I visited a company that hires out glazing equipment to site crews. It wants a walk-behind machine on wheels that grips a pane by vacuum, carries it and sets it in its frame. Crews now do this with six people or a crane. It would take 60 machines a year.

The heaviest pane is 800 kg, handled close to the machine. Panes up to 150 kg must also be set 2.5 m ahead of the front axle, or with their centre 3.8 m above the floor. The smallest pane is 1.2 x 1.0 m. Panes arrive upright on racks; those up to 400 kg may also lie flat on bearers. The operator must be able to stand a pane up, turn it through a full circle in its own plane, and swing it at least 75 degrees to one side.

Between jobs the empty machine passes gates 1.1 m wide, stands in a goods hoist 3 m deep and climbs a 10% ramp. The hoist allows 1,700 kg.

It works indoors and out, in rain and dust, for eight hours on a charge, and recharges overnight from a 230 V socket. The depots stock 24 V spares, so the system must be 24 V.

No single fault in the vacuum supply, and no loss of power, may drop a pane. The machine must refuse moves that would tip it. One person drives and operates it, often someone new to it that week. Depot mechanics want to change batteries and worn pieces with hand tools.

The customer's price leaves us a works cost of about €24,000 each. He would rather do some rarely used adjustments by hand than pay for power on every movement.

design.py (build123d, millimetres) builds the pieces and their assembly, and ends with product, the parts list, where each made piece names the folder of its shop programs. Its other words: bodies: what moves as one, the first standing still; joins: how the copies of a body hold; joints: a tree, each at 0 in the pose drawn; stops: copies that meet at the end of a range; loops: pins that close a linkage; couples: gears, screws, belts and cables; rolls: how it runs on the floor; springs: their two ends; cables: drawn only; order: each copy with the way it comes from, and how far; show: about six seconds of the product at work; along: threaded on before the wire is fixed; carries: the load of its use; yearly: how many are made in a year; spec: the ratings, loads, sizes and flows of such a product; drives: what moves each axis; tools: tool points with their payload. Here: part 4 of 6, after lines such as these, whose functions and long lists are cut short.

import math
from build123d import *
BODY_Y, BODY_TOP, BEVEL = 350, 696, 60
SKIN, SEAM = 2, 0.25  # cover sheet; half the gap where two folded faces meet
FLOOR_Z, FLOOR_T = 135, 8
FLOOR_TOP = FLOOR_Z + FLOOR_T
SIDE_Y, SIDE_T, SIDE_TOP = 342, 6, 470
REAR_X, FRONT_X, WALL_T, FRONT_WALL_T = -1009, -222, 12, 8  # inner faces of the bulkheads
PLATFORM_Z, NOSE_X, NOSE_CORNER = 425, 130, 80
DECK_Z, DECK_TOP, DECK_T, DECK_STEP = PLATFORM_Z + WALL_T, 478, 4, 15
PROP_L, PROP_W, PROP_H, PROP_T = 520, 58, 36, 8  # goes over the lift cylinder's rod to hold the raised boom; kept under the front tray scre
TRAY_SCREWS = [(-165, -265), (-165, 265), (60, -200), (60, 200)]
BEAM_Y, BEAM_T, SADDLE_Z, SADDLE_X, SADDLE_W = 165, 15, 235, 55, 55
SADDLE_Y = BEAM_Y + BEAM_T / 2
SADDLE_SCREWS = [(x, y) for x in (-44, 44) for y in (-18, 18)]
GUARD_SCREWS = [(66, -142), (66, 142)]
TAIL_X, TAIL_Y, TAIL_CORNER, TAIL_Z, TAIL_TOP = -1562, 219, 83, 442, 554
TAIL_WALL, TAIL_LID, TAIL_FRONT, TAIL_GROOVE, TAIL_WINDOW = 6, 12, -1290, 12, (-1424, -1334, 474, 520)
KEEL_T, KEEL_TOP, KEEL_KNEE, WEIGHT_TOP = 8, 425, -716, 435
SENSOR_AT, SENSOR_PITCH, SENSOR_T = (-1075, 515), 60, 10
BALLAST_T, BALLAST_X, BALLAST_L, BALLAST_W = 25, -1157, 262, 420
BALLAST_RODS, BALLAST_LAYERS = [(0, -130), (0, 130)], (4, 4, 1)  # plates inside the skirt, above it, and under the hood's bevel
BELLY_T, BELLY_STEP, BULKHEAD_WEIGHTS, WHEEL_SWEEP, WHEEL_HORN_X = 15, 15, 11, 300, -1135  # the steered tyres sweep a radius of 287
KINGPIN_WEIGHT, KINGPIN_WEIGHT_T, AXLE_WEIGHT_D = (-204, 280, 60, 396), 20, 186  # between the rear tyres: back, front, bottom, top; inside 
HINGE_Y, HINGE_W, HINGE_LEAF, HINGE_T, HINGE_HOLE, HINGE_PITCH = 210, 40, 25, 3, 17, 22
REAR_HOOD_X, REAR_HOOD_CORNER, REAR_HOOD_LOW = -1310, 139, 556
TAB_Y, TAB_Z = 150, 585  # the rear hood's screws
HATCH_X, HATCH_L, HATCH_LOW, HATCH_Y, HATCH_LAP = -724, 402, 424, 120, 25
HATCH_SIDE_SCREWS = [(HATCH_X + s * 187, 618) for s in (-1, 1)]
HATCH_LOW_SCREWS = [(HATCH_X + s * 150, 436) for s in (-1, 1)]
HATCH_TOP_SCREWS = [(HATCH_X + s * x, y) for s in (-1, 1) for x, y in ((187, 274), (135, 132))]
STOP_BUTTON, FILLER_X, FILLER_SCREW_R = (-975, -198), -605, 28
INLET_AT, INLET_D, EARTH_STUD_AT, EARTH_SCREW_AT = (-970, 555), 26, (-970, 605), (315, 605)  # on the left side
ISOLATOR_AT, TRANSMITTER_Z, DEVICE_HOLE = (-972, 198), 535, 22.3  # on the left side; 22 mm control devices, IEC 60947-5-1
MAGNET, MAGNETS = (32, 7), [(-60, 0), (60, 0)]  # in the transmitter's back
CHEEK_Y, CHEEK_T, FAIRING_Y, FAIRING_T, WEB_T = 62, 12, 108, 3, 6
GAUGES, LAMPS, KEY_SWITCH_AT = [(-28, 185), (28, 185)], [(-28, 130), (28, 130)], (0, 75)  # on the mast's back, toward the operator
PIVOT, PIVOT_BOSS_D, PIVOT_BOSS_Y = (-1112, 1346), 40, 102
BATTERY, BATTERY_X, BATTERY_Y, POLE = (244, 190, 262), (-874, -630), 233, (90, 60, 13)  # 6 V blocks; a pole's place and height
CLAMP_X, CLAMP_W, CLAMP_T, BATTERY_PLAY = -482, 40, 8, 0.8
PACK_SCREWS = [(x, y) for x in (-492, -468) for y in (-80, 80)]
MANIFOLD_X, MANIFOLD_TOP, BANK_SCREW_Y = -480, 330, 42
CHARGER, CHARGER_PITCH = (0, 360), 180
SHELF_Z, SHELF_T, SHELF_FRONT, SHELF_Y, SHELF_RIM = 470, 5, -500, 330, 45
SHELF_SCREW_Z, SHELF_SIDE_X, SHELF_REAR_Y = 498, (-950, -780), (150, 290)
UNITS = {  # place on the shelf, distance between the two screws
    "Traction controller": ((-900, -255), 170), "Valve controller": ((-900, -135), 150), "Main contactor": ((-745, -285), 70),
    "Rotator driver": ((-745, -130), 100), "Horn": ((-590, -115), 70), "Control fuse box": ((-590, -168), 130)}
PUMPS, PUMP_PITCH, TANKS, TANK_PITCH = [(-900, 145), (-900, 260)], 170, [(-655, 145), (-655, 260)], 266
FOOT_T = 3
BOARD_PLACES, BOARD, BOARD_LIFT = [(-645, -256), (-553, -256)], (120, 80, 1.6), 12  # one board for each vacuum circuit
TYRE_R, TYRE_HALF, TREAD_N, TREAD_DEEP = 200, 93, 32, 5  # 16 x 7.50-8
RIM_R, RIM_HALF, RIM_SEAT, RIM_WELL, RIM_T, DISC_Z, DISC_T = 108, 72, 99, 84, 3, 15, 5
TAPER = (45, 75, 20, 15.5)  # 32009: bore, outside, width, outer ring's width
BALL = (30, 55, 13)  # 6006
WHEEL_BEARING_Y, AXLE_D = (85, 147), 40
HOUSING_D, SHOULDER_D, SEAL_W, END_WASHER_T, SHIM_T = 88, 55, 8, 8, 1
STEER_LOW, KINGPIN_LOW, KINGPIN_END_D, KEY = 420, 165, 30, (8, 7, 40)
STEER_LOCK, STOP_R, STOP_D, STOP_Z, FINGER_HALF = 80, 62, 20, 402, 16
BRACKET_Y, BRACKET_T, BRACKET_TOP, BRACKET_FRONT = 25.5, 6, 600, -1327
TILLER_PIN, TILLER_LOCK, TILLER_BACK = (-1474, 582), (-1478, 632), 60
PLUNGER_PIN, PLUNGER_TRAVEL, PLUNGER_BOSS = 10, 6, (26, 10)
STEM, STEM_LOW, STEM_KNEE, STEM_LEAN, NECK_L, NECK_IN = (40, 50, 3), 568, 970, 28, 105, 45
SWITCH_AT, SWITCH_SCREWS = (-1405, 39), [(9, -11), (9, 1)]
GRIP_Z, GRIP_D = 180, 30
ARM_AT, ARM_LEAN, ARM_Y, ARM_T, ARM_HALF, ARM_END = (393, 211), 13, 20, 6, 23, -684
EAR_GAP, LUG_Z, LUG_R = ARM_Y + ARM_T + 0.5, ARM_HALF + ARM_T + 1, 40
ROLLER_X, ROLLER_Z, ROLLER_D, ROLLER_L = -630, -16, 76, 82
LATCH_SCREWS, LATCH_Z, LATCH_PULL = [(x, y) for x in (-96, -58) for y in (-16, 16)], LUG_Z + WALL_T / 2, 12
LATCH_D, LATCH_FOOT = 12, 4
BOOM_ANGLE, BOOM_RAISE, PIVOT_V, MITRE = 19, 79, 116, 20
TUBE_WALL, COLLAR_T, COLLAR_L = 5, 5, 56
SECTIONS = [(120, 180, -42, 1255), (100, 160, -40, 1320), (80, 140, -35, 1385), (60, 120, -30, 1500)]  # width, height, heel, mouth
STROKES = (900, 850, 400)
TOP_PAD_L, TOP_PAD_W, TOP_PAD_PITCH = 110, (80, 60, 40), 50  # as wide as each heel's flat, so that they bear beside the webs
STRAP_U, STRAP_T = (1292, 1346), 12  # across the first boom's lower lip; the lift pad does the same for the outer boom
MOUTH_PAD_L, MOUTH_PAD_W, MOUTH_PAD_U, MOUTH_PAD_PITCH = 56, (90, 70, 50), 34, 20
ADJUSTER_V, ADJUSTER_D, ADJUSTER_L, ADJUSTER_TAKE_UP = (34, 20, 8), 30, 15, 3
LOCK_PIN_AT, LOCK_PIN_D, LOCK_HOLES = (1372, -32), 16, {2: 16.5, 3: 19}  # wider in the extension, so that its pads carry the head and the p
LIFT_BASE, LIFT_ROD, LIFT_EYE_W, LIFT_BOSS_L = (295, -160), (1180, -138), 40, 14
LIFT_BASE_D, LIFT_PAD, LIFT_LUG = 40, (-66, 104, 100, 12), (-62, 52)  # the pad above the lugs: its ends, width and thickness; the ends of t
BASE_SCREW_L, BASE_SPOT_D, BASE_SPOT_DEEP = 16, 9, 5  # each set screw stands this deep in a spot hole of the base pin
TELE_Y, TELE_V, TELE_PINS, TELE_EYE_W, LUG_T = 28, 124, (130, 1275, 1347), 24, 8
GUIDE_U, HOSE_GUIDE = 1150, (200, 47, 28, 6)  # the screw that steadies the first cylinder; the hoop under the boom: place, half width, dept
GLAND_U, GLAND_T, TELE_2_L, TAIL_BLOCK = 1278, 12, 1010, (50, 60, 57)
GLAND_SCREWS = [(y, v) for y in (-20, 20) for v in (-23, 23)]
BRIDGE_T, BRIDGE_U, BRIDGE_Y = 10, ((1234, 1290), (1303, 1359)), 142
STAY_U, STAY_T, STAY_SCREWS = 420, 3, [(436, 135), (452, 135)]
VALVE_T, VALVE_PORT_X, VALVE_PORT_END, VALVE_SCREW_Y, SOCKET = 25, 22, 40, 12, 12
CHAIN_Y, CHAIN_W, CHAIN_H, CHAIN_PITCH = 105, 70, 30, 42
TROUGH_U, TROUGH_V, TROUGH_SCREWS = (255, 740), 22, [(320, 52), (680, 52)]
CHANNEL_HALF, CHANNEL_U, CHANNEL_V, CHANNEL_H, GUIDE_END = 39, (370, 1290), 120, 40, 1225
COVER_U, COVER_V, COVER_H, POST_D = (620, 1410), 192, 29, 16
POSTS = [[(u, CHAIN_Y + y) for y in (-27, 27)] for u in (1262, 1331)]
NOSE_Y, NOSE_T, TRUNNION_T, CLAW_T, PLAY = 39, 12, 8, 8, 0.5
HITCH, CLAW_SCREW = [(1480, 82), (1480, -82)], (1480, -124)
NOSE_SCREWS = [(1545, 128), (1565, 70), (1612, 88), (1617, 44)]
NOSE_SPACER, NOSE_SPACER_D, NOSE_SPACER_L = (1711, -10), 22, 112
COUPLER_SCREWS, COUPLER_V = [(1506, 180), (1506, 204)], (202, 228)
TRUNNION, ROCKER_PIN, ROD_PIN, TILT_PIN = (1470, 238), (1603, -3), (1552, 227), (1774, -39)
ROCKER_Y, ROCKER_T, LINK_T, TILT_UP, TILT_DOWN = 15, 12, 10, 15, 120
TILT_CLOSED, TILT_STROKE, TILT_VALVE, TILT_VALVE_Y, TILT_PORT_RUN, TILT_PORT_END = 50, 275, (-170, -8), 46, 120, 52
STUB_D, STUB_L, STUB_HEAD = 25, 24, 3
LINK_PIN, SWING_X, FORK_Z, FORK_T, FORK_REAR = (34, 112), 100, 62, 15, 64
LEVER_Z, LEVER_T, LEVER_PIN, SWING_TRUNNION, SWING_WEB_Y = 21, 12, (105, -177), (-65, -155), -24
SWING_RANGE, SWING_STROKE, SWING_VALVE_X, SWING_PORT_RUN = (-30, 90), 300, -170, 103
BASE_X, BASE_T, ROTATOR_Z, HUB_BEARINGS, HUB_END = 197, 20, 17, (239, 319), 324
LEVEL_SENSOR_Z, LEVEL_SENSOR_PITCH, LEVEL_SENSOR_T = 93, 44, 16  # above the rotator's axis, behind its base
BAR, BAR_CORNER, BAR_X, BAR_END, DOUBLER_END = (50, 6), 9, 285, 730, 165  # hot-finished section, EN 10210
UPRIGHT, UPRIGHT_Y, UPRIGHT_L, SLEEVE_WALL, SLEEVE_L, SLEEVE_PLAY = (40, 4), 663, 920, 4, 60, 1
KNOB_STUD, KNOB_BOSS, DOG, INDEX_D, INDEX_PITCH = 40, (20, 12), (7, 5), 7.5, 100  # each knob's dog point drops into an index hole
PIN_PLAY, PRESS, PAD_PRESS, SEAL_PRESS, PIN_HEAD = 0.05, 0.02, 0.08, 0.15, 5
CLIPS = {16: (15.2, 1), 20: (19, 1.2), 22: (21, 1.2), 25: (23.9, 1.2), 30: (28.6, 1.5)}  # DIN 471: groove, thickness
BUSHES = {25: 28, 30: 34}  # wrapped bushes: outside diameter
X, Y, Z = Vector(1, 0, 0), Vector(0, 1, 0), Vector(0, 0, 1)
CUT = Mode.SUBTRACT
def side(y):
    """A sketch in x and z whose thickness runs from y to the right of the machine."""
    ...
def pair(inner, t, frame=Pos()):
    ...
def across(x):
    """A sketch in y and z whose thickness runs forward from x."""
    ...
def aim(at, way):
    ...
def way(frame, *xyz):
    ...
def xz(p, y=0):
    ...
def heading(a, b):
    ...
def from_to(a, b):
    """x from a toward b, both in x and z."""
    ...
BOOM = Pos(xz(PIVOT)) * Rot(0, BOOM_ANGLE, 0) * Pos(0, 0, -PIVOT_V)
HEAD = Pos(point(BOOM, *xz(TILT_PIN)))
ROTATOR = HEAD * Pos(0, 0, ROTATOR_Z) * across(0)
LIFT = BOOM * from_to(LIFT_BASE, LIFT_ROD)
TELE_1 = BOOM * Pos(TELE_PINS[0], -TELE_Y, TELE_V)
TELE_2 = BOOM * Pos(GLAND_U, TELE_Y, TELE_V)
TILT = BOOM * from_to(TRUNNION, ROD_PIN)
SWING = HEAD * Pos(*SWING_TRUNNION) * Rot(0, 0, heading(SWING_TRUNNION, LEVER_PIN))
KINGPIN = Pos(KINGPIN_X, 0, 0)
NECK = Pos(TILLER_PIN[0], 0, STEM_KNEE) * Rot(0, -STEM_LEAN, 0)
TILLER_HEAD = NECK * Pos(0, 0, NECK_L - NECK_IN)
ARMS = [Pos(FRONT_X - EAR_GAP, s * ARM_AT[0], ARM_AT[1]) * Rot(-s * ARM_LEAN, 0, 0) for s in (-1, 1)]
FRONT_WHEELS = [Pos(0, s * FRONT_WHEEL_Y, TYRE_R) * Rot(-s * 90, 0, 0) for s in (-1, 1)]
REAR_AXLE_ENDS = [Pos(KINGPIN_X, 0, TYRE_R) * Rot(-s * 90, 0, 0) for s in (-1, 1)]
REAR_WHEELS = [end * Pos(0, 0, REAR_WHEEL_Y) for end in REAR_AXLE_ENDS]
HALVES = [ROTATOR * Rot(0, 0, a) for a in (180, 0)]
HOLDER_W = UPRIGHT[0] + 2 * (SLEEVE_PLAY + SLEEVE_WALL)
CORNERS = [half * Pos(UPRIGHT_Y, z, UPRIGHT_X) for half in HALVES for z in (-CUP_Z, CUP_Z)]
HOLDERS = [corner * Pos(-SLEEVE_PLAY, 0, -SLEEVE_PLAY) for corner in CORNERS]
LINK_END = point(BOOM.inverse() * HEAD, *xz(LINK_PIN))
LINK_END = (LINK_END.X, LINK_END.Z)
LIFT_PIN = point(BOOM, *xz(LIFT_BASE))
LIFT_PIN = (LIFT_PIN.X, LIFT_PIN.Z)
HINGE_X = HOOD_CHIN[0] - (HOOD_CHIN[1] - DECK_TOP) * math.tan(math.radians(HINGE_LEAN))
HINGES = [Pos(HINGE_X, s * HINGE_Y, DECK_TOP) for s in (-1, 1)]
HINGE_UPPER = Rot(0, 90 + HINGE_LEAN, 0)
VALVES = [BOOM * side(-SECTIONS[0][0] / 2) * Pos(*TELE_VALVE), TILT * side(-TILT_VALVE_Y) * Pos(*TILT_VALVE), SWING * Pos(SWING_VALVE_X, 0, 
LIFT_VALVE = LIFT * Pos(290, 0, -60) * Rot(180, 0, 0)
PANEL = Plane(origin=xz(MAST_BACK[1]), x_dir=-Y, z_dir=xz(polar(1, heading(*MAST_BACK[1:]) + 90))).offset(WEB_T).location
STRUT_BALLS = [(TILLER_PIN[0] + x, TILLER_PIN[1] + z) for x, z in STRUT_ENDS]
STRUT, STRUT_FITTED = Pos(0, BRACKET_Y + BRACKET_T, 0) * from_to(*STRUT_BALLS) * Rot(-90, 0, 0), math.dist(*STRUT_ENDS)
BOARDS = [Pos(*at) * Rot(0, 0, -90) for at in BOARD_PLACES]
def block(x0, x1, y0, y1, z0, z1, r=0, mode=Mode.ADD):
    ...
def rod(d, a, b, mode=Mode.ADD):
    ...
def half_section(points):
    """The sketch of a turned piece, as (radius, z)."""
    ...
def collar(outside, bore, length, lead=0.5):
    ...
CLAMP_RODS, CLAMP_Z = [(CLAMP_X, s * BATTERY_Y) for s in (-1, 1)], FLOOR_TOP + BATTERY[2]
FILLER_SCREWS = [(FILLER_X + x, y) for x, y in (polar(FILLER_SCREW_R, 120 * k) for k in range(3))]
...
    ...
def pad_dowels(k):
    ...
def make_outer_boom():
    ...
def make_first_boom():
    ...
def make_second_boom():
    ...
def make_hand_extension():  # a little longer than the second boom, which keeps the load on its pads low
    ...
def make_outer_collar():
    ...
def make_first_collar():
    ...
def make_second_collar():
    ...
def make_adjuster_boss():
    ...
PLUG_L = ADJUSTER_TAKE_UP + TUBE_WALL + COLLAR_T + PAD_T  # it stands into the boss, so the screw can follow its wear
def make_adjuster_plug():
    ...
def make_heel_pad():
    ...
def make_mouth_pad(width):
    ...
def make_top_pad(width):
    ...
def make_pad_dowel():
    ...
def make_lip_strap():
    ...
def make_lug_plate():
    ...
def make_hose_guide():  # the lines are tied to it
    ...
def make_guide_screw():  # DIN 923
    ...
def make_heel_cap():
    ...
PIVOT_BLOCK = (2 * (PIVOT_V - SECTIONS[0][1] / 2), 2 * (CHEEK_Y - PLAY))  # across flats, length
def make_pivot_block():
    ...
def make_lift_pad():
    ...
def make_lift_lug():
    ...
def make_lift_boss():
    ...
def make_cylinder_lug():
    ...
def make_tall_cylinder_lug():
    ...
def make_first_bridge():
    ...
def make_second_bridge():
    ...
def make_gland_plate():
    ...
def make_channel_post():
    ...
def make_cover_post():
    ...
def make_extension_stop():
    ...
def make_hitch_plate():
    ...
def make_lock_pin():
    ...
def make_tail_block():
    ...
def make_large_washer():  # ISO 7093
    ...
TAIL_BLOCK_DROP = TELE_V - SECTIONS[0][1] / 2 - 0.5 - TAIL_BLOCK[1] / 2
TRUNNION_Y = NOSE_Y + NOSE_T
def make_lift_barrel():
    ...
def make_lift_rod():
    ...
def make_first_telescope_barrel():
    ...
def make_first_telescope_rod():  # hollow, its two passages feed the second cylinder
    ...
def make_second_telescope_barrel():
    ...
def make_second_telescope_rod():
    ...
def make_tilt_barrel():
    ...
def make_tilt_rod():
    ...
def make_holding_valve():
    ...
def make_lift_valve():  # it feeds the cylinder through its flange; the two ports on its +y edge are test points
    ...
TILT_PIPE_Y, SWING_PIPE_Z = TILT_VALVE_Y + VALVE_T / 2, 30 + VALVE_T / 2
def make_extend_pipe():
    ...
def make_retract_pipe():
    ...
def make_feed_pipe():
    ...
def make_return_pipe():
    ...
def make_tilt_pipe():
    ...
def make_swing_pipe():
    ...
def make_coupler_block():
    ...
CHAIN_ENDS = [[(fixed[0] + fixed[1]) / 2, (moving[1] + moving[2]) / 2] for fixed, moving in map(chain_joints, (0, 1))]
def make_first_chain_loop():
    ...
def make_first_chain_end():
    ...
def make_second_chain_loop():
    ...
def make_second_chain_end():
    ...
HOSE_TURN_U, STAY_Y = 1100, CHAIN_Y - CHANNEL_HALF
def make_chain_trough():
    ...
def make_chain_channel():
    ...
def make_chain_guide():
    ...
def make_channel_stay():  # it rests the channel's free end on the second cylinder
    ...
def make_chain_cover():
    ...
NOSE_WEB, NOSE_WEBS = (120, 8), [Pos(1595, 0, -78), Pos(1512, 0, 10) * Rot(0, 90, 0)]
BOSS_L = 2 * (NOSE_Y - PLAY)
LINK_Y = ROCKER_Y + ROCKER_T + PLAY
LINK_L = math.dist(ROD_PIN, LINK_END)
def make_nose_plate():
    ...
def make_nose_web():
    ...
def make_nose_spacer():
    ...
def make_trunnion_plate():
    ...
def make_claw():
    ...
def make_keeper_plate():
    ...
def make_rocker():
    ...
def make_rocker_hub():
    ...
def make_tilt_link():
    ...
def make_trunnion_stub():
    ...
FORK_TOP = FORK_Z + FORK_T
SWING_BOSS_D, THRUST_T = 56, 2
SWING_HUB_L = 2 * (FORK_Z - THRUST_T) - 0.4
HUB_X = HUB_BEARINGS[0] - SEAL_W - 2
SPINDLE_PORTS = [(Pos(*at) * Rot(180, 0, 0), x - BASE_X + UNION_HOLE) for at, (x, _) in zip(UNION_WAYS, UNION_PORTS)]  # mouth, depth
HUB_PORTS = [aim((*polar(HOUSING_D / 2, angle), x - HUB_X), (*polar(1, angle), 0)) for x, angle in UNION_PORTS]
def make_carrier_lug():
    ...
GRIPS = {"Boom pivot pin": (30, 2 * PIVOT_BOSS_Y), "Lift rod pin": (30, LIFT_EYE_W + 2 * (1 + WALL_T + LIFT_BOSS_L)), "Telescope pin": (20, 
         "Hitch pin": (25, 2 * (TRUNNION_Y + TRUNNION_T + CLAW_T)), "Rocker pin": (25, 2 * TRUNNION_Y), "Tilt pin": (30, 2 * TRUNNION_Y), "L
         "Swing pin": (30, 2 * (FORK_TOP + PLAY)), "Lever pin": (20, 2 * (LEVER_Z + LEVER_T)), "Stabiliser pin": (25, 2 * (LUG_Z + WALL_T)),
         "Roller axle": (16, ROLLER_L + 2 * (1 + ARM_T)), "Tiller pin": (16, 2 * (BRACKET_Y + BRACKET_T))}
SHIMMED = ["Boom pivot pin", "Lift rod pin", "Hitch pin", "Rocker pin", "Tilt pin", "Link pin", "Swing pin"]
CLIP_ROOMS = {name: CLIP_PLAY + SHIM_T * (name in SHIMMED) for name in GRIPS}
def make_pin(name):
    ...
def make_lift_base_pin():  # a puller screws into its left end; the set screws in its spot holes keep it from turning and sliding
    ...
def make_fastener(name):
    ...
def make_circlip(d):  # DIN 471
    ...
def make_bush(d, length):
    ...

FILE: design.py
def make_flanged_bush():
    with BuildPart() as bush:
        rod(BUSHES[30], (0, 0, 1 - FORK_T), (0, 0, 0))
        chamfer(bush.edges().sort_by(Axis.Z)[0], 0.4)
        rod(42, (0, 0, 0), (0, 0, THRUST_T))
        Hole(15)
        fillet(bush.edges().group_by(Axis.Z)[-1].sort_by(SortBy.RADIUS)[0], 1.8)
        block(-0.186, 0.186, -21, 0, -FORK_T, THRUST_T, mode=CUT)
    return bush.part


def make_taper_cup():
    with BuildPart() as ring:
        revolve(half_section([(32.2, 0), (TAPER[1] / 2, 0), (TAPER[1] / 2, TAPER[3]), (36.2, TAPER[3])]), Axis.Z)
    return ring.part


def make_taper_cone():  # ring, rollers and cage as one
    with BuildPart() as ring:
        revolve(half_section([(TAPER[0] / 2, 0), (27, 0), (27, 2), (32.68, 2), (36.04, 15), (30, 17), (30, TAPER[2]), (TAPER[0] / 2 + 1, TAPER[2]), (TAPER[0] / 2, TAPER[2] - 1)]), Axis.Z)
    return ring.part


def make_ball_outer_ring():
    with BuildPart() as ring:
        add(collar(BALL[1], 45.1, BALL[2], 0))
        rod(49.1, (0, 0, 3.45), (0, 0, BALL[2] - 3.45), CUT)
    return ring.part


def make_ball_inner_ring():  # ring, balls and seals as one
    with BuildPart() as ring:
        rod(45, (0, 0, 0), (0, 0, BALL[2]))
        rod(49, (0, 0, 3.5), (0, 0, BALL[2] - 3.5))
        Hole(BALL[0] / 2)
    return ring.part


def make_shaft_seal():
    r, lip = TAPER[1] / 2 + SEAL_PRESS, SHOULDER_D / 2 - 0.1
    with BuildPart() as seal:
        revolve(half_section([(r, 0), (r, SEAL_W), (r - 2, SEAL_W), (r - 2, 2), (lip + 3, 2), (lip + 3, SEAL_W - 1), (lip, SEAL_W - 2), (lip + 1, 0)]), Axis.Z)
    return seal.part


def make_key(size):  # DIN 6885 A
    with BuildPart() as key:
        with BuildSketch():
            SlotOverall(size[2], size[0])
        extrude(amount=size[1])
        chamfer(key.edges().filter_by(Axis.Z, reverse=True), 0.3)
    return key.part


# ================================================================ places
SIDES, DOWN = (-1, 1), Rot(180, 0, 0)  # right is -y
U, V = way(BOOM, 1, 0, 0), way(BOOM, 0, 0, 1)
TELE_JOINTS = [BOOM * Pos(u, s * TELE_Y, TELE_V) for u, s in zip(TELE_PINS, (-1, -1, 1))]
PINS = {  # under the head of each copy
    "Boom pivot pin": [side(-PIVOT_BOSS_Y) * Pos(*PIVOT)],
    "Lift rod pin": [BOOM * side(-GRIPS["Lift rod pin"][1] / 2) * Pos(*LIFT_ROD)],
    "Telescope pin": [joint * side(-GRIPS["Telescope pin"][1] / 2) for joint in TELE_JOINTS],
    "Hitch pin": [BOOM * side(-GRIPS["Hitch pin"][1] / 2) * Pos(*p) for p in HITCH],
    "Rocker pin": [BOOM * side(-TRUNNION_Y) * Pos(*ROCKER_PIN)],
    "Tilt pin": [BOOM * side(-TRUNNION_Y) * Pos(*TILT_PIN)],
    "Link pin": [BOOM * side(-LINK_Y - LINK_T) * Pos(*p) for p in (ROD_PIN, LINK_END)],
    "Swing pin": [HEAD * Pos(SWING_X, 0, FORK_TOP + PLAY)],
    "Lever pin": [HEAD * Pos(*LEVER_PIN, LEVER_Z + LEVER_T)],
    "Stabiliser pin": [arm * Pos(0, 0, LUG_Z + WALL_T) for arm in ARMS],
    "Roller axle": [arm * Pos(ROLLER_ENDS[0] - ARM_T, 0, ROLLER_Z) * Rot(0, -90, 0) for arm in ARMS],
    "Tiller pin": [side(-BRACKET_Y - BRACKET_T) * Pos(*TILLER_PIN)]}
CLIP_SEATS = {d: {f"{name}-{k + 1}": frame * Pos(0, 0, -GRIPS[name][1] - CLIP_ROOMS[name] - CLIPS[d][1]) for name, frames in PINS.items() if GRIPS[name][0] == d for k, frame in enumerate(frames)}
              for d in (16, 20, 25, 30)}
SHIM_SEATS = {d: {f"{name}-{k + 1}": frame * Pos(0, 0, -GRIPS[name][1] - SHIM_T) for name in SHIMMED if GRIPS[name][0] == d for k, frame in enumerate(PINS[name])} for d in (25, 30)}
BEARINGS = [KINGPIN * Pos(0, 0, STEER_LOW + TAPER[2]) * DOWN, KINGPIN * Pos(0, 0, TAIL_TOP - TAPER[2]),
            ROTATOR * Pos(0, 0, HUB_BEARINGS[0] + TAPER[2]) * DOWN, ROTATOR * Pos(0, 0, HUB_BEARINGS[1] - TAPER[2])]
SHAFT_ENDS = [KINGPIN * Pos(0, 0, BRACKET_TOP), ROTATOR * Pos(0, 0, HUB_BEARINGS[1])]
WHEEL_BEARINGS = [end * Pos(0, 0, y) for end in REAR_AXLE_ENDS for y in WHEEL_BEARING_Y]
PIVOT_BOSSES = [Pos(xz(PIVOT, s * (CHEEK_Y + CHEEK_T))) * Rot(-s * 90, 0, 0) for s in SIDES]
MAST_BOSSES = [Pos(xz(LIFT_PIN, s * (CHEEK_Y - MAST_BOSS_L))) * Rot(0, 90, 0) * Rot(-s * 90, 0, 0) for s in SIDES]
LIFT_BOSSES = [BOOM * Pos(xz(LIFT_ROD, s * (LIFT_EYE_W / 2 + 1 + WALL_T))) * Rot(0, -90, 0) * Rot(-s * 90, 0, 0) for s in SIDES]
PLUNGER = side(-BRACKET_Y - PLUNGER_THREAD) * Pos(*TILLER_LOCK)
INLET = Plane(origin=xz(INLET_AT, BODY_Y), x_dir=-X, z_dir=Y).location
EARTH_STUD, EARTH_SCREW = aim(xz(EARTH_STUD_AT, BODY_Y), -Y), aim((REAR_X, *EARTH_SCREW_AT), X)
SENSOR = side(-TAIL_Y) * Pos(*SENSOR_AT)
SWING_HUB = HEAD * Pos(SWING_X, 0, -SWING_HUB_L / 2) * Rot(0, 0, -90)
FITTINGS = [*[ROTATOR * Pos(0, 0, BASE_X) * mouth_at for mouth_at, _ in SPINDLE_PORTS], *[ROTATOR * Pos(0, 0, HUB_X) * mouth_at for mouth_at in HUB_PORTS]]
STOP = Pos(*STOP_BUTTON, BODY_TOP + 1)
CHARGER_BASE = across(FRONT_X) * Pos(*CHARGER) * Rot(0, 180, 0)
SHELF_TOP, BOARD_Z, BALLAST_TOP = SHELF_Z + SHELF_T, SHELF_Z + BOARD_LIFT, TAIL_Z + sum(BALLAST_LAYERS) * BALLAST_T
BALLAST = [[Pos(BALLAST_X, 0, TAIL_Z + (sum(BALLAST_LAYERS[:k]) + i) * BALLAST_T) for i in range(count)] for k, count in enumerate(BALLAST_LAYERS)]
BELLY_Z = TAIL_Z - WALL_T - BELLY_T
ISOLATOR, TRANSMITTER = Pos(*ISOLATOR_AT, BODY_TOP), Plane(origin=(HATCH_X, BODY_Y + SKIN, TRANSMITTER_Z), x_dir=-X, z_dir=Y).location
KEY_SWITCH, LAMP_SEATS, GAUGE_SEATS = PANEL * Pos(*KEY_SWITCH_AT), [PANEL * Pos(*at) for at in LAMPS], [PANEL * Pos(*at) for at in GAUGES]
BEHIND_PANEL = Pos(0, 0, -WEB_T - 6)
LEVEL_SENSOR = ROTATOR * Pos(0, LEVEL_SENSOR_Z, BASE_X) * Rot(0, 180, 0)
*STRUT_STUDS, LOW_SWITCH_SEAT = [aim(xz(p, BRACKET_Y + BRACKET_T), Y) for p in (*STRUT_BALLS, LOW_SWITCH)]
BATTERIES = [(x, s * BATTERY_Y) for s in SIDES for x in BATTERY_X]
BATTERY_POLES = [[(x + dx, y + dy, CLAMP_Z + POLE[2]) for dx, dy in POLES] for x, y in BATTERIES]
MAIN_FUSE = Pos(BATTERY_POLES[1][1])
ROCKER, LINK = BOOM * from_to(ROCKER_PIN, ROD_PIN), BOOM * from_to(ROD_PIN, LINK_END)
CHAIN = BOOM * side(CHAIN_Y + CHAIN_W / 2)
TAIL_SLIDER = TELE_2 * across(-TELE_2_L - TAIL_BLOCK[2])
STUBS = [*[TILT * aim(Y * s * (TRUNNION_Y + TRUNNION_T + PLAY), Y * s) for s in SIDES], *[SWING * aim(Z * s * (FORK_TOP + PLAY), Z * s) for s in SIDES]]
COUPLER = BOOM * side(TRUNNION_Y + TRUNNION_T + 28)
TILT_PIPES = [TILT * Pos(TILT_VALVE[0] + s * VALVE_PORT_X, -TILT_PIPE_Y, 0) * Rot(0, 0, heading((0, 0), (s * TILT_PORT_RUN, TILT_PIPE_Y))) for s in SIDES]
SWING_PIPES = [SWING * Pos(SWING_VALVE_X + s * VALVE_PORT_X, 0, -SWING_PIPE_Z) * Rot(90, 0, heading((0, 0), (s * SWING_PORT_RUN, SWING_PIPE_Z))) for s in SIDES]
ADJUSTERS = [BOOM * aim(xz(adjuster(k), s * (SECTIONS[k][0] / 2 + COLLAR_T)), Y * s) for k in range(3) for s in SIDES]
HEEL_PADS, PAD_DOWELS = [[BOOM * place for k in (1, 2, 3) for place in places(k)] for places in (heel_pads, pad_dowels)]
MOUTH_PADS = [BOOM * Pos(pad_u(k, s), 0, s * (SECTIONS[k][1] / 2 - TUBE_WALL)) * Rot(90 + 90 * s, 0, 0) for k in range(3) for s in SIDES]
BAR_SLEEVES = [half * Pos(UPRIGHT_Y, -SLEEVE_PLAY, BAR_X) for half in HALVES]
CORNER_REACH, HOLDER_REACH = [(w / 2 - 2 * wall) * math.sqrt(2) + 2 * wall for w, wall in (UPRIGHT, (HOLDER_W, SLEEVE_WALL))]

KNOB_BOSSES = [*[sleeve_at * aim(-Y * (BAR[0] / 2 + SLEEVE_PLAY + SLEEVE_WALL), -Y) for sleeve_at in BAR_SLEEVES], *[holder * aim(-(X + Z).normalized() * HOLDER_REACH, -X - Z) for holder in HOLDERS]]
KNOBS = [*[half * aim((UPRIGHT_Y, -BAR[0] / 2 - KNOB_STUD, BAR_X), -Y) for half in HALVES],
         *[corner * aim(-(X + Z).normalized() * (CORNER_REACH + KNOB_STUD), -X - Z) for corner in CORNERS]]


if __name__ == "__main__":
    from functools import cache

    fastener, tyre = cache(make_fastener), make_tyre()

    def each(frames, piece):
        return [frame * piece for frame in frames]

    def screws(name, frames):
        return each(frames, fastener(name))

    def pins(name):
        return each(PINS[name], make_pin(name))

    def spots(places, z, frame=Pos()):
        return [frame * Pos(*p, z) for p in places]

    def set_screws(bosses, z, length, d=30):
        return [boss * aim((-(d - PIN_PLAY) / 2 - length, 0, z), -X) for boss in bosses]

    assembly = Compound(children=[
        Pos(0, 0, FLOOR_Z) * make_floor(),  # Floor-1
        *each(pair(SIDE_Y, SIDE_T), make_side_plate()),  # Side plate
        across(REAR_X - WALL_T) * make_rear_bulkhead(),  # Rear bulkhead-1
        across(FRONT_X) * make_front_bulkhead(),  # Front bulkhead-1
        *each(pair(CHEEK_Y, CHEEK_T), make_mast_cheek()),  # Mast cheek
        *each(pair(CHEEK_Y + CHEEK_T, BALLAST_T), make_mast_weight()),  # Mast weight
        *each(pair(CHEEK_Y + CHEEK_T + BALLAST_T, KEEL_T), make_keel()),  # Keel
        Pos() * make_right_mast_fairing(),  # Right mast fairing-1
        Pos() * make_left_mast_fairing(),  # Left mast fairing-1
        Pos() * make_mast_web(),  # Mast web-1
        Pos() * make_mast_back(),  # Mast back-1
        *each(PIVOT_BOSSES, make_pivot_boss()),  # Pivot boss
        *each(MAST_BOSSES, make_mast_boss()),  # Mast boss
        *each(pair(BEAM_Y, BEAM_T), make_axle_beam()),  # Axle beam
        *each([Pos(0, s * SADDLE_Y, SADDLE_Z) for s in SIDES], make_axle_saddle()),  # Axle saddle
        Pos(0, 0, PLATFORM_Z) * make_front_platform(),  # Front platform-1
        Pos() * make_front_deck(),  # Front deck-1
        Pos(0, 0, TAIL_Z - WALL_T) * make_rear_platform(),  # Rear platform-1
        Pos(0, 0, TAIL_Z) * make_tail_skirt(),  # Tail skirt-1
        *each([Pos(0, 0, TAIL_Z + k * BALLAST_T) for k in range(4)], make_tail_weight()),  # Tail weight
        Pos(0, 0, TAIL_TOP - TAIL_LID) * make_tail_deck(),  # Tail deck-1
        *each([across(REAR_HOOD_X + SKIN) * Pos(s * TAB_Y, TAIL_TOP) for s in SIDES], make_hood_tab()),  # Hood tab
        KINGPIN * Pos(0, 0, STEER_HEAD_Z) * make_steering_head(),  # Steering head-1
        *each(spots(STOP_POSTS, STOP_Z, KINGPIN), make_steering_stop()),  # Steering stop
        *each([Pos(FRONT_X + WALL_T / 2, s * (SIDE_Y + SIDE_T), 0) * Rot(0, 0, 90 - 90 * s) * across(-WALL_T / 2) for s in SIDES], make_stabiliser_ear()),  # Stabiliser ear
        *each([arm * Rot(90 + 90 * s, 0, 0) * Pos(0, 0, z) for arm, s in zip(ARMS, SIDES) for z in (-LUG_Z - WALL_T, LUG_Z)], make_stabiliser_lug()),  # Stabiliser lug
        Pos(0, 0, BELLY_Z) * make_belly_weight(),  # Belly weight-1
        *each([Pos(0, 0, BELLY_Z - k * BALLAST_T) for k in range(1, BULKHEAD_WEIGHTS + 1)], make_bulkhead_weight()),  # Bulkhead weight
        *each(BALLAST[0], make_ballast_plate()),  # Ballast plate
        *each(BALLAST[1], make_wide_ballast_plate()),  # Wide ballast plate
        *each(BALLAST[2], make_top_ballast_plate()),  # Top ballast plate
        *screws("ROD M12x255", spots(BALLAST_RODS, BALLAST_TOP + 18, Pos(BALLAST_X, 0))),  # Ballast rod
        *screws("ISO7089 M12", spots(BALLAST_RODS, BALLAST_TOP, Pos(BALLAST_X, 0))),  # Ballast washer
        *screws("ISO7040 M12", spots(BALLAST_RODS, BALLAST_TOP + 2.5, Pos(BALLAST_X, 0))),  # Ballast nut

        Pos() * make_body_cover(),  # Body cover-1
        *each(HATCHES, make_hatch()),  # Hatch
        *screws("ISO7380 M5x10", [Pos(x, s * y, BODY_TOP + SKIN) for s in SIDES for x, y in HATCH_TOP_SCREWS]),  # Hatch top screw
        *screws("ISO7380 M5x10", [aim(xz(p, s * (BODY_Y + SKIN)), Y * s) for s in SIDES for p in HATCH_SIDE_SCREWS + HATCH_LOW_SCREWS]),  # Hatch side screw
        *screws("CLINCH M5", [*[Pos(x, s * y, BODY_TOP - SKIN) * DOWN for s in SIDES for x, y in HATCH_TOP_SCREWS],
                              *[aim(xz(p, s * (BODY_Y - SKIN)), Y * -s) for s in SIDES for p in HATCH_SIDE_SCREWS],
                              *[Pos(HINGE_X, y, DECK_TOP) * HINGE_UPPER * Pos(-HINGE_HOLE, 0, -SKIN) * DOWN for y in HINGE_HOLES]]),  # Clinch nut
        Pos() * make_front_hood(),  # Front hood-1
        Pos() * make_rear_hood(),  # Rear hood-1
        *screws("ISO7380 M6x8", [aim((REAR_HOOD_X, s * TAB_Y, TAB_Z), -X) for s in SIDES]),  # Hood screw
        GROMMET * make_grommet(),  # Grommet-1
        *each([*[hatch * HATCH_HANDLE for hatch in HATCHES], *HOOD_HANDLES, *REAR_HANDLES], make_recessed_handle()),  # Recessed handle
        *each(HINGES, make_hinge_deck_leaf()),  # Hinge deck leaf
        *each(HINGES, make_hinge_hood_leaf()),  # Hinge hood leaf
        *screws("ISO7380 M5x8", [Pos(HINGE_X, y, DECK_TOP) * leaf * Pos(x, 0, HINGE_T) for leaf, x in ((Pos(), HINGE_HOLE), (HINGE_UPPER, -HINGE_HOLE)) for y in HINGE_HOLES]),  # Hinge screw
        Pos(0, 0, DECK_TOP) * make_deck_tray(),  # Deck tray-1
        *screws("ISO7380 M5x8", spots(TRAY_SCREWS[:2], DECK_TOP + SKIN)),  # Tray screw
        Pos(TRAY_SCREWS[2][0], 0, DECK_TOP + SKIN) * make_boom_prop(),  # Boom prop-1
        *screws("ISO7380 M5x16", spots(TRAY_SCREWS[2:], DECK_TOP + SKIN + PROP_T)),  # Prop screw
        Pos() * make_axle_guard(),  # Axle guard-1
        *screws("ISO7380 M6x12", [aim((*p, PLATFORM_Z - SKIN), -Z) for p in GUARD_SCREWS]),  # Guard screw
        STOP * make_stop_button_body(),  # Emergency stop body-1
        STOP * make_stop_button_head(),  # Emergency stop head-1
        STOP * Pos(0, 0, -1 - SKIN - 6) * make_device_nut(),  # Emergency stop nut-1
        STOP * make_stop_button_contacts(),  # Emergency stop contacts-1
        STOP * Pos(0, 0, -1) * make_stop_legend(),  # Emergency stop legend-1
        ISOLATOR * make_isolator_body(),  # Isolator body-1
        ISOLATOR * make_isolator_key(),  # Isolator key-1
        ISOLATOR * make_device_nut(),  # Isolator nut-1
        KEY_SWITCH * make_key_switch_body(),  # Key switch body-1
        KEY_SWITCH * make_key_switch_key(),  # Key switch key-1
        KEY_SWITCH * BEHIND_PANEL * make_device_nut(),  # Key switch nut-1
        *each(LAMP_SEATS, make_vacuum_lamp()),  # Vacuum lamp
        *each([lamp * BEHIND_PANEL for lamp in LAMP_SEATS], make_device_nut()),  # Vacuum lamp nut
        *each(GAUGE_SEATS, make_gauge_case()),  # Vacuum gauge case
        *each(GAUGE_SEATS, make_gauge_dial()),  # Vacuum gauge dial
        *each(GAUGE_SEATS, make_gauge_pointer()),  # Vacuum gauge pointer
        TRANSMITTER * make_transmitter(),  # Radio transmitter-1
        *each(spots(MAGNETS, 0, TRANSMITTER), make_transmitter_magnet()),  # Transmitter magnet
        INLET * make_mains_inlet(),  # Mains inlet-1
        INLET * Pos(0, 0, -SKIN - 6) * make_mains_inlet_nut(),  # Mains inlet nut-1
        EARTH_STUD * fastener("STUD M5x12"),  # Earth stud-1
        EARTH_STUD * Pos(0, 0, SKIN) * fastener("ISO7040 M5"),  # Earth nut-1
        EARTH_SCREW * fastener("ISO4762 M5x8"),  # Earth screw-1

        *each([Pos(0, s * BATTERY_Y, FLOOR_TOP) for s in SIDES], make_battery_tray()),  # Battery tray
        *each(spots(BATTERIES, FLOOR_TOP), make_battery()),  # Battery
        MAIN_FUSE * make_main_fuse(),  # Main fuse-1
        *each([Pos(0, s * BATTERY_Y, CLAMP_Z) for s in SIDES], make_battery_clamp()),  # Battery clamp
        *screws("ROD M8x290", spots(CLAMP_RODS, FLOOR_Z + 290)),  # Clamp rod
        *screws("ISO7040 M8", spots(CLAMP_RODS, CLAMP_Z + CLAMP_T)),  # Clamp nut
        Pos() * make_power_pack(),  # Power pack-1
        *screws("ISO4762 M8x16", spots(PACK_SCREWS, FLOOR_TOP + 8)),  # Pack screw
        Pos(FILLER_X, 0, BODY_TOP + 1) * make_filler_cap(),  # Filler cap-1
        *screws("ISO7380 M5x8", spots(FILLER_SCREWS, BODY_TOP)),  # Filler screw
        Pos(MANIFOLD_X, 0, MANIFOLD_TOP) * make_valve_bank(),  # Valve bank-1
        *screws("ISO4762 M8x80", [Pos(MANIFOLD_X, s * BANK_SCREW_Y, MANIFOLD_TOP + 65) for s in SIDES]),  # Bank screw
        *each([aim((REAR_X, *at), X) for at in (TILLER_CABLE_HOLE, SENSOR_CABLE_HOLE)], make_cable_bush(REAR_CABLE_D, WALL_T)),  # Rear cable bush
        aim((FRONT_X, *DRIVE_CABLE_HOLE), -X) * make_cable_bush(DRIVE_CABLE_D, FRONT_WALL_T),  # Front cable bush-1
        CHARGER_BASE * make_charger(),  # Charger-1
        *screws("ISO4762 M5x12", spots(unit_screws((0, 0), CHARGER_PITCH), FOOT_T, CHARGER_BASE)),  # Charger screw
        Pos(0, 0, SHELF_Z) * make_control_shelf(),  # Control shelf-1
        Pos(0, 0, SHELF_Z) * make_vacuum_shelf(),  # Vacuum shelf-1
        *screws("ISO4762 M8x16", [aim((x, s * (CHEEK_Y + CHEEK_T + SHELF_T), SHELF_SCREW_Z), Y * s) for s in SIDES for x in SHELF_SIDE_X]),  # Shelf side screw
        *screws("ISO4762 M8x16", [aim((REAR_X + SHELF_T, s * y, SHELF_SCREW_Z), X) for s in SIDES for y in SHELF_REAR_Y]),  # Shelf rear screw
        Pos(*UNITS["Traction controller"][0], SHELF_TOP) * make_traction_controller(),  # Traction controller-1
        Pos(*UNITS["Valve controller"][0], SHELF_TOP) * make_valve_controller(),  # Valve controller-1
        Pos(*UNITS["Main contactor"][0], SHELF_TOP) * make_main_contactor(),  # Main contactor-1
        Pos(*UNITS["Rotator driver"][0], SHELF_TOP) * make_rotator_driver(),  # Rotator driver-1
        Pos(*UNITS["Horn"][0], SHELF_TOP) * make_horn(),  # Horn-1
        Pos(*UNITS["Control fuse box"][0], SHELF_TOP) * make_control_fuse_box(),  # Control fuse box-1
        SENSOR * make_overload_sensor(),  # Overload sensor-1
        *screws("ISO4762 M6x16", spots(unit_screws((0, 0), SENSOR_PITCH), SENSOR_T, SENSOR)),  # Sensor screw
        *each(spots(PUMPS, SHELF_TOP), make_vacuum_pump()),  # Vacuum pump
        *each(spots(TANKS, SHELF_TOP), make_vacuum_tank()),  # Vacuum tank
        *screws("ISO4762 M5x8", spots(RIGHT_SHELF_SCREWS + LEFT_SHELF_SCREWS, SHELF_TOP + FOOT_T)),  # Unit screw
        *screws("STANDOFF M3x12", spots(STANDOFFS, SHELF_Z)),  # Standoff
        *each([board * Pos(0, 0, BOARD_Z) for board in BOARDS], make_control_board()),  # Vacuum control board
        *screws("ISO7045 M3x6", spots(STANDOFFS, BOARD_Z + BOARD[2])),  # Board screw

        Pos(0, 0, TYRE_R) * make_transaxle_housing(),  # Transaxle housing-1
        *each([wheel * Pos(0, 0, DISC_Z) for wheel in FRONT_WHEELS], make_transaxle_shaft()),  # Transaxle shaft
        *screws("ISO4762 M10x30", [aim((x, s * SADDLE_Y + y, SADDLE_Z - 15), -Z) for s in SIDES for x, y in SADDLE_SCREWS]),  # Axle screw
        *each(FRONT_WHEELS, make_front_rim()),  # Front rim
        *each(FRONT_WHEELS, tyre),  # Front tyre
        *screws("ISO4017 M12x20", [stud for wheel in FRONT_WHEELS for stud in spots(STUDS, DISC_Z + DISC_T, wheel)]),  # Wheel bolt
        *each(REAR_WHEELS, make_rear_rim()),  # Rear rim
        *each(REAR_WHEELS, tyre),  # Rear tyre
        *each(WHEEL_BEARINGS, make_ball_outer_ring()),  # Wheel bearing outer ring
        *each(WHEEL_BEARINGS, make_ball_inner_ring()),  # Wheel bearing inner ring
        *each([bearing * Pos(0, 0, BALL[2] + 0.2) for bearing in WHEEL_BEARINGS[1::2]], make_circlip(BALL[0])),  # Wheel circlip
        *each([bearing * Pos(0, 0, BALL[2] + 6) for bearing in WHEEL_BEARINGS[1::2]], make_wheel_cap()),  # Wheel cap
        KINGPIN * make_kingpin(),  # Kingpin-1
        REAR_AXLE_ENDS[0] * make_rear_axle(),  # Rear axle-1
        KINGPIN * Pos(0, 0, STOP_Z) * make_steering_finger(),  # Steering finger-1
        *each([KINGPIN * side((k + 0.5) * KINGPIN_WEIGHT_T) for k in (0, -1, 1)], make_kingpin_weight()),  # Kingpin weight
        *each([end * Pos(0, 0, 1.5 * KINGPIN_WEIGHT_T + k * BALLAST_T) for k in (0, 1) for end in REAR_AXLE_ENDS], make_axle_weight()),  # Axle weight
        *each(BEARINGS, make_taper_cup()),  # Taper bearing outer ring
        *each(BEARINGS, make_taper_cone()),  # Taper bearing inner ring
        *each([KINGPIN * Pos(0, 0, STEER_HEAD_Z + 1), ROTATOR * Pos(0, 0, HUB_X + 1)], make_shaft_seal()),  # Shaft seal
        *each([end * Pos(0, 0, -SHIM_T) for end in SHAFT_ENDS], make_shim()),  # Shim
        *each(SHAFT_ENDS, make_end_washer()),  # End washer
        *screws("ISO4017 M12x25", [end * Pos(0, 0, END_WASHER_T) for end in SHAFT_ENDS]),  # End screw, thread lock
        KINGPIN * Pos(KINGPIN_END_D / 2 - 4, 0, KEY_Z) * Rot(0, 90, 0) * make_key(KEY),  # Steering key-1
        KINGPIN * Pos(0, 0, TAIL_TOP) * make_steering_hub(),  # Steering hub-1
        KINGPIN * Pos(0, 0, TAIL_TOP + 1) * make_bearing_cover(),  # Bearing cover-1
        side(-BRACKET_Y) * make_tiller_cheek(),  # Tiller cheek-1
        side(BRACKET_Y + BRACKET_T) * make_left_tiller_cheek(),  # Left tiller cheek-1
        LOW_SWITCH_SEAT * make_low_switch(),  # Low tiller switch-1
        Pos(0, 0, BRACKET_TOP - BRACKET_T) * make_tiller_bridge(),  # Tiller bridge-1
        Pos(*SWITCH_AT, BRACKET_TOP) * make_tiller_switch(),  # Tiller switch-1
        *screws("ISO4762 M5x8", spots(SWITCH_SCREWS, BRACKET_TOP + FOOT_T, Pos(*SWITCH_AT))),  # Switch screw
        PLUNGER * Pos(0, 0, -PLUNGER_BOSS[1]) * make_plunger_boss(),  # Plunger boss-1
        PLUNGER * make_plunger_body(),  # Index plunger body-1
        PLUNGER * make_plunger_pin(),  # Index plunger pin-1
        *pins("Tiller pin"),  # Tiller pin
        Pos(TILLER_PIN[0], 0, STEM_LOW) * make_tiller_stem(),  # Tiller stem-1
        NECK * make_tiller_neck(),  # Tiller neck-1
        *each(pair(STEM[1] / 2 - WALL_T, WALL_T, Pos(xz(TILLER_PIN))), make_tiller_foot()),  # Tiller foot
        STRUT_STUDS[0] * Pos(0, 0, -STRUT_BOSS_T) * make_strut_boss(),  # Strut boss-1
        *each(STRUT_STUDS, make_gas_spring_stud()),  # Gas spring stud
        STRUT_STUDS[1] * Pos(0, 0, -BRACKET_T) * DOWN * fastener("ISO7040 M8"),  # Stud nut-1
        STRUT * make_gas_spring_tube(),  # Gas spring tube-1
        STRUT * make_gas_spring_rod(),  # Gas spring rod-1
        TILLER_HEAD * make_tiller_head(),  # Tiller head-1
        *each(pair(THUMB_Y, THUMB_W, TILLER_HEAD * Pos(0, 0, GRIP_Z)), make_thumb_control()),  # Thumb control
        TILLER_HEAD * make_belly_button(),  # Belly button-1
        *each([TILLER_HEAD * key.location for key in HEAD_KEYS], make_head_key()),  # Tiller key
        TILLER_HEAD * aim((-26, 0, NECK_IN / 2), -X) * fastener("ISO4762 M6x10"),  # Tiller head screw-1

        *each([frame for arm in ARMS for frame in pair(ARM_Y, ARM_T, arm)], make_arm_cheek()),  # Stabiliser cheek
        *each([arm * Pos(0, 0, z) for arm in ARMS for z in (-ARM_HALF - ARM_T, ARM_HALF)], make_arm_plate()),  # Stabiliser plate
        *each([arm * Pos(0, 0, -ARM_HALF) for arm in ARMS], make_arm_boss()),  # Stabiliser boss
        *each([arm * Pos(ARM_CRANK + 24, 0, ARM_HALF - ARM_T) for arm in ARMS], make_arm_bridge()),  # Stabiliser bridge
        *each([arm * across(x) for arm in ARMS for x in (ROLLER_ENDS[0] - ARM_T, ROLLER_ENDS[1])], make_roller_plate()),  # Roller plate
        *each([arm * across(ROLLER_X) * Pos(0, ROLLER_Z) for arm in ARMS], make_roller()),  # Roller
        *pins("Roller axle"),  # Roller axle
        *pins("Stabiliser pin"),  # Stabiliser pin
        *each(ARMS, make_latch_body()),  # Latch body
        *each(ARMS, make_latch_bolt()),  # Latch bolt
        *screws("ISO4762 M6x10", [spot for arm in ARMS for spot in spots(LATCH_SCREWS, ARM_HALF + ARM_T + LATCH_FOOT, arm)]),  # Latch screw

        BOOM * make_outer_boom(),  # Outer boom-1
        BOOM * make_first_boom(),  # First boom-1
        BOOM * make_second_boom(),  # Second boom-1
        BOOM * make_hand_extension(),  # Hand extension-1
        *each(pair(SECTIONS[0][0] / 2, COLLAR_T, BOOM), make_outer_collar()),  # Outer collar
        *each(pair(SECTIONS[1][0] / 2, COLLAR_T, BOOM), make_first_collar()),  # First collar
        *each(pair(SECTIONS[2][0] / 2, COLLAR_T, BOOM), make_second_collar()),  # Second collar
        *each(ADJUSTERS, make_adjuster_boss()),  # Adjuster boss
        *each([frame * Pos(0, 0, ADJUSTER_TAKE_UP - PLUG_L) for frame in ADJUSTERS], make_adjuster_plug()),  # Adjuster plug
        *screws("ISO4017 M16x16", [frame * Pos(0, 0, ADJUSTER_TAKE_UP + 16) for frame in ADJUSTERS]),  # Adjuster screw, thread lock
        *each(HEEL_PADS, make_heel_pad()),  # Heel pad
        PAD_DOWELS[0] * make_top_pad(TOP_PAD_W[0]),  # Top pad 80-1
        PAD_DOWELS[2] * make_top_pad(TOP_PAD_W[1]),  # Top pad 60-1
        PAD_DOWELS[4] * make_top_pad(TOP_PAD_W[2]),  # Top pad 40-1
        *each(PAD_DOWELS, make_pad_dowel()),  # Pad dowel
        *each(MOUTH_PADS[:2], make_mouth_pad(MOUTH_PAD_W[0])),  # Mouth pad 90
        *each(MOUTH_PADS[2:4], make_mouth_pad(MOUTH_PAD_W[1])),  # Mouth pad 70
        *each(MOUTH_PADS[4:], make_mouth_pad(MOUTH_PAD_W[2])),  # Mouth pad 50
        *screws("ISO7380 M6x8", [pad * Pos(e * MOUTH_PAD_PITCH / 2, 0, -TUBE_WALL) * DOWN for pad in MOUTH_PADS for e in SIDES]),  # Pad screw
        BOOM * across(SECTIONS[0][2] - 3) * make_heel_cap(),  # Heel cap-1
        BOOM * Pos(0, 0, -SECTIONS[1][1] / 2 - STRAP_T) * make_lip_strap(),  # Lip strap-1
        BOOM * Pos(0, 0, SECTIONS[0][1] / 2) * make_lug_plate(),  # Lug plate-1
        BOOM * Pos(HOSE_GUIDE[0], 0, -SECTIONS[0][1] / 2) * make_hose_guide(),  # Hose guide-1
        BOOM * Pos(GUIDE_U, -TELE_Y, SECTIONS[0][1] / 2) * make_guide_screw(),  # Guide screw-1
        BOOM * side(PIVOT_BLOCK[1] / 2) * Pos(0, PIVOT_V) * make_pivot_block(),  # Pivot block-1
        *each([*pair(PIVOT_BLOCK[1] / 2 - 30, 30, Pos(xz(PIVOT))), *pair(BOSS_L / 2 - 30, 30, HEAD)], make_bush(30, 30)),  # Pivot bush
        *pins("Boom pivot pin"),  # Boom pivot pin
        BOOM * Pos(LIFT_ROD[0], 0, -SECTIONS[0][1] / 2 - LIFT_PAD[3]) * make_lift_pad(),  # Lift pad-1
        *each(pair(LIFT_EYE_W / 2 + 1, WALL_T, BOOM * Pos(xz(LIFT_ROD))), make_lift_lug()),  # Lift lug
        *each(LIFT_BOSSES, make_lift_boss()),  # Lift boss
        *each([frame for joint in TELE_JOINTS[:2] for frame in pair(TELE_EYE_W / 2 + 1, LUG_T, joint)], make_cylinder_lug()),  # Cylinder lug
        *each(pair(TELE_EYE_W / 2 + 1, LUG_T, TELE_JOINTS[2]), make_tall_cylinder_lug()),  # Tall cylinder lug
        BOOM * Pos(0, 0, SECTIONS[1][1] / 2) * make_first_bridge(),  # First bridge-1
        BOOM * Pos(0, 0, SECTIONS[2][1] / 2) * make_second_bridge(),  # Second bridge-1
        TELE_2 * across(0) * make_gland_plate(),  # Gland plate-1
        *screws("ISO4762 M8x20", spots(GLAND_SCREWS, GLAND_T, TELE_2 * across(0))),  # Gland screw
        *each(spots(POSTS[0], SECTIONS[1][1] / 2 + BRIDGE_T, BOOM), make_channel_post()),  # Channel post
        *each(spots(POSTS[1], SECTIONS[2][1] / 2 + BRIDGE_T, BOOM), make_cover_post()),  # Cover post

        *screws("ISO7380 M6x12", spots(POSTS[0], CHANNEL_V + SKIN, BOOM) + spots(POSTS[1], COVER_V, BOOM)),  # Post screw
        BOOM * Pos(pad_u(2, 1) - MOUTH_PAD_L / 2 - STROKES[2] - 15, 0, SECTIONS[3][1] / 2) * make_extension_stop(),  # Extension stop-1
        *each(pair(SECTIONS[3][0] / 2, LUG_T, BOOM), make_hitch_plate()),  # Hitch plate
        BOOM * side(-SECTIONS[2][0] / 2 - COLLAR_T) * Pos(*LOCK_PIN_AT) * make_lock_pin(),  # Lock pin-1
        TAIL_SLIDER * Pos(0, -TAIL_BLOCK_DROP) * make_tail_block(),  # Tail block-1
        TAIL_SLIDER * DOWN * make_large_washer(),  # Tail washer-1
        TAIL_SLIDER * Pos(0, 0, -2.5) * DOWN * fastener("ISO4762 M10x70"),  # Tail screw-1
        LIFT * make_lift_barrel(),  # Lift cylinder barrel-1
        LIFT * make_lift_rod(),  # Lift cylinder rod-1
        side(CHEEK_Y + CHEEK_T) * Pos(*LIFT_PIN) * make_lift_base_pin(),  # Lift base pin-1
        *screws(f"ISO4026 M8x{BASE_SCREW_L}", set_screws(MAST_BOSSES, MAST_BOSS_L / 2, BASE_SCREW_L - BASE_SPOT_DEEP, LIFT_BASE_D)),  # Base pin set screw
        *screws("ISO4026 M6x8", set_screws(PIVOT_BOSSES, PIVOT_BOSS_L - 7, 8) + set_screws(LIFT_BOSSES, LIFT_BOSS_L / 2, 8)),  # Set screw
        *pins("Lift rod pin"),  # Lift rod pin
        TELE_1 * make_first_telescope_barrel(),  # First telescope cylinder barrel-1
        TELE_1 * make_first_telescope_rod(),  # First telescope cylinder rod-1
        TELE_2 * make_second_telescope_barrel(),  # Second telescope cylinder barrel-1
        TELE_2 * make_second_telescope_rod(),  # Second telescope cylinder rod-1
        *pins("Telescope pin"),  # Telescope pin
        *each(VALVES, make_holding_valve()),  # Holding valve
        *screws("ISO4762 M6x30", [valve * Pos(0, s * VALVE_SCREW_Y, VALVE_T) for valve in VALVES for s in SIDES]),  # Valve screw
        LIFT_VALVE * make_lift_valve(),  # Lift valve-1
        *screws("ISO4762 M6x35", [LIFT_VALVE * Pos(0, s * VALVE_SCREW_Y, VALVE_T) for s in SIDES]),  # Lift valve screw
        BOOM * make_extend_pipe(),  # Extend pipe-1
        BOOM * make_retract_pipe(),  # Retract pipe-1
        BOOM * make_feed_pipe(),  # Feed pipe-1
        BOOM * make_return_pipe(),  # Return pipe-1
        *each(TILT_PIPES, make_tilt_pipe()),  # Tilt pipe
        *each(SWING_PIPES, make_swing_pipe()),  # Swing pipe
        BOOM * make_chain_trough(),  # Chain trough-1
        *screws("ISO7380 M6x8", [BOOM * aim(xz(p, SECTIONS[0][0] / 2 + SKIN), Y) for p in TROUGH_SCREWS]),  # Trough screw
        BOOM * make_chain_channel(),  # Chain channel-1
        BOOM * make_chain_guide(),  # Chain guide-1
        BOOM * make_channel_stay(),  # Channel stay-1
        *screws("STUD M5x12", [BOOM * aim(xz(p, STAY_Y + SKIN), -Y) for p in STAY_SCREWS]),  # Stay stud
        *screws("ISO7040 M5", [BOOM * aim(xz(p, STAY_Y - STAY_T), -Y) for p in STAY_SCREWS]),  # Stay nut
        BOOM * make_chain_cover(),  # Chain cover-1
        CHAIN * make_first_chain_loop(),  # First cable chain-1
        CHAIN * make_first_chain_end(),  # First cable chain end-1
        CHAIN * make_second_chain_loop(),  # Second cable chain-1
        CHAIN * make_second_chain_end(),  # Second cable chain end-1
        *screws("ISO7380 M5x8", [BOOM * aim((end.X, CHAIN_Y, v), Z * s) for end, v, s in zip(sum(CHAIN_ENDS, []), (TROUGH_V, CHANNEL_V + SKIN, CHANNEL_V - SKIN, COVER_V), SIDES * 2)]),  # Chain screw

        *each(pair(NOSE_Y, NOSE_T, BOOM), make_nose_plate()),  # Nose plate
        *each([BOOM * frame for frame in NOSE_WEBS], make_nose_web()),  # Nose web
        BOOM * side(NOSE_SPACER_L / 2) * Pos(*NOSE_SPACER) * make_nose_spacer(),  # Nose spacer-1
        *each(pair(TRUNNION_Y, TRUNNION_T, BOOM), make_trunnion_plate()),  # Trunnion plate
        *each(pair(TRUNNION_Y, TRUNNION_T, BOOM * Pos(xz(TRUNNION))), make_bush(STUB_D, TRUNNION_T)),  # Tilt trunnion bush
        *screws("ISO4762 M12x20", [BOOM * aim(xz(p, s * (TRUNNION_Y + TRUNNION_T)), Y * s) for s in SIDES for p in NOSE_SCREWS]),  # Nose screw
        *each(pair(TRUNNION_Y + TRUNNION_T, CLAW_T, BOOM), make_claw()),  # Claw
        *screws("ISO4762 M10x16", [BOOM * aim(xz(CLAW_SCREW, s * (TRUNNION_Y + TRUNNION_T + CLAW_T)), Y * s) for s in SIDES]),  # Claw screw
        *pins("Hitch pin"),  # Hitch pin
        *pins("Rocker pin"),  # Rocker pin
        *pins("Tilt pin"),  # Tilt pin
        *each(PINS["Rocker pin"] + PINS["Tilt pin"], make_keeper_plate()),  # Keeper plate
        *screws("ISO4762 M8x16", [frame * Pos(0, 0, 5) for frame in PINS["Rocker pin"] + PINS["Tilt pin"]]),  # Keeper screw
        COUPLER * make_coupler_block(),  # Coupler block-1
        *screws("ISO4762 M6x35", [COUPLER * Pos(*p) * DOWN for p in COUPLER_SCREWS]),  # Coupler screw
        *each(pair(ROCKER_Y, ROCKER_T, ROCKER), make_rocker()),  # Rocker
        ROCKER * side(BOSS_L / 2) * make_rocker_hub(),  # Rocker hub-1
        *each(pair(BOSS_L / 2 - 25, 25, ROCKER), make_bush(25, 25)),  # Rocker bush
        *each(pair(LINK_Y, LINK_T, LINK), make_tilt_link()),  # Tilt link
        *each([frame * Pos(x, 0) for frame in pair(LINK_Y, LINK_T, LINK) for x in (0, LINK_L)], make_bush(25, LINK_T)),  # Link bush
        *pins("Link pin"),  # Link pin
        TILT * make_tilt_barrel(),  # Tilt cylinder barrel-1
        TILT * make_tilt_rod(),  # Tilt cylinder rod-1
        *each(STUBS, make_trunnion_stub()),  # Trunnion stub
        *screws("ISO4762 M10x40", [stub * Pos(0, 0, STUB_HEAD) for stub in STUBS]),  # Stub screw

        *each(pair(ROCKER_Y, ROCKER_T, HEAD), make_carrier_lug()),  # Carrier lug
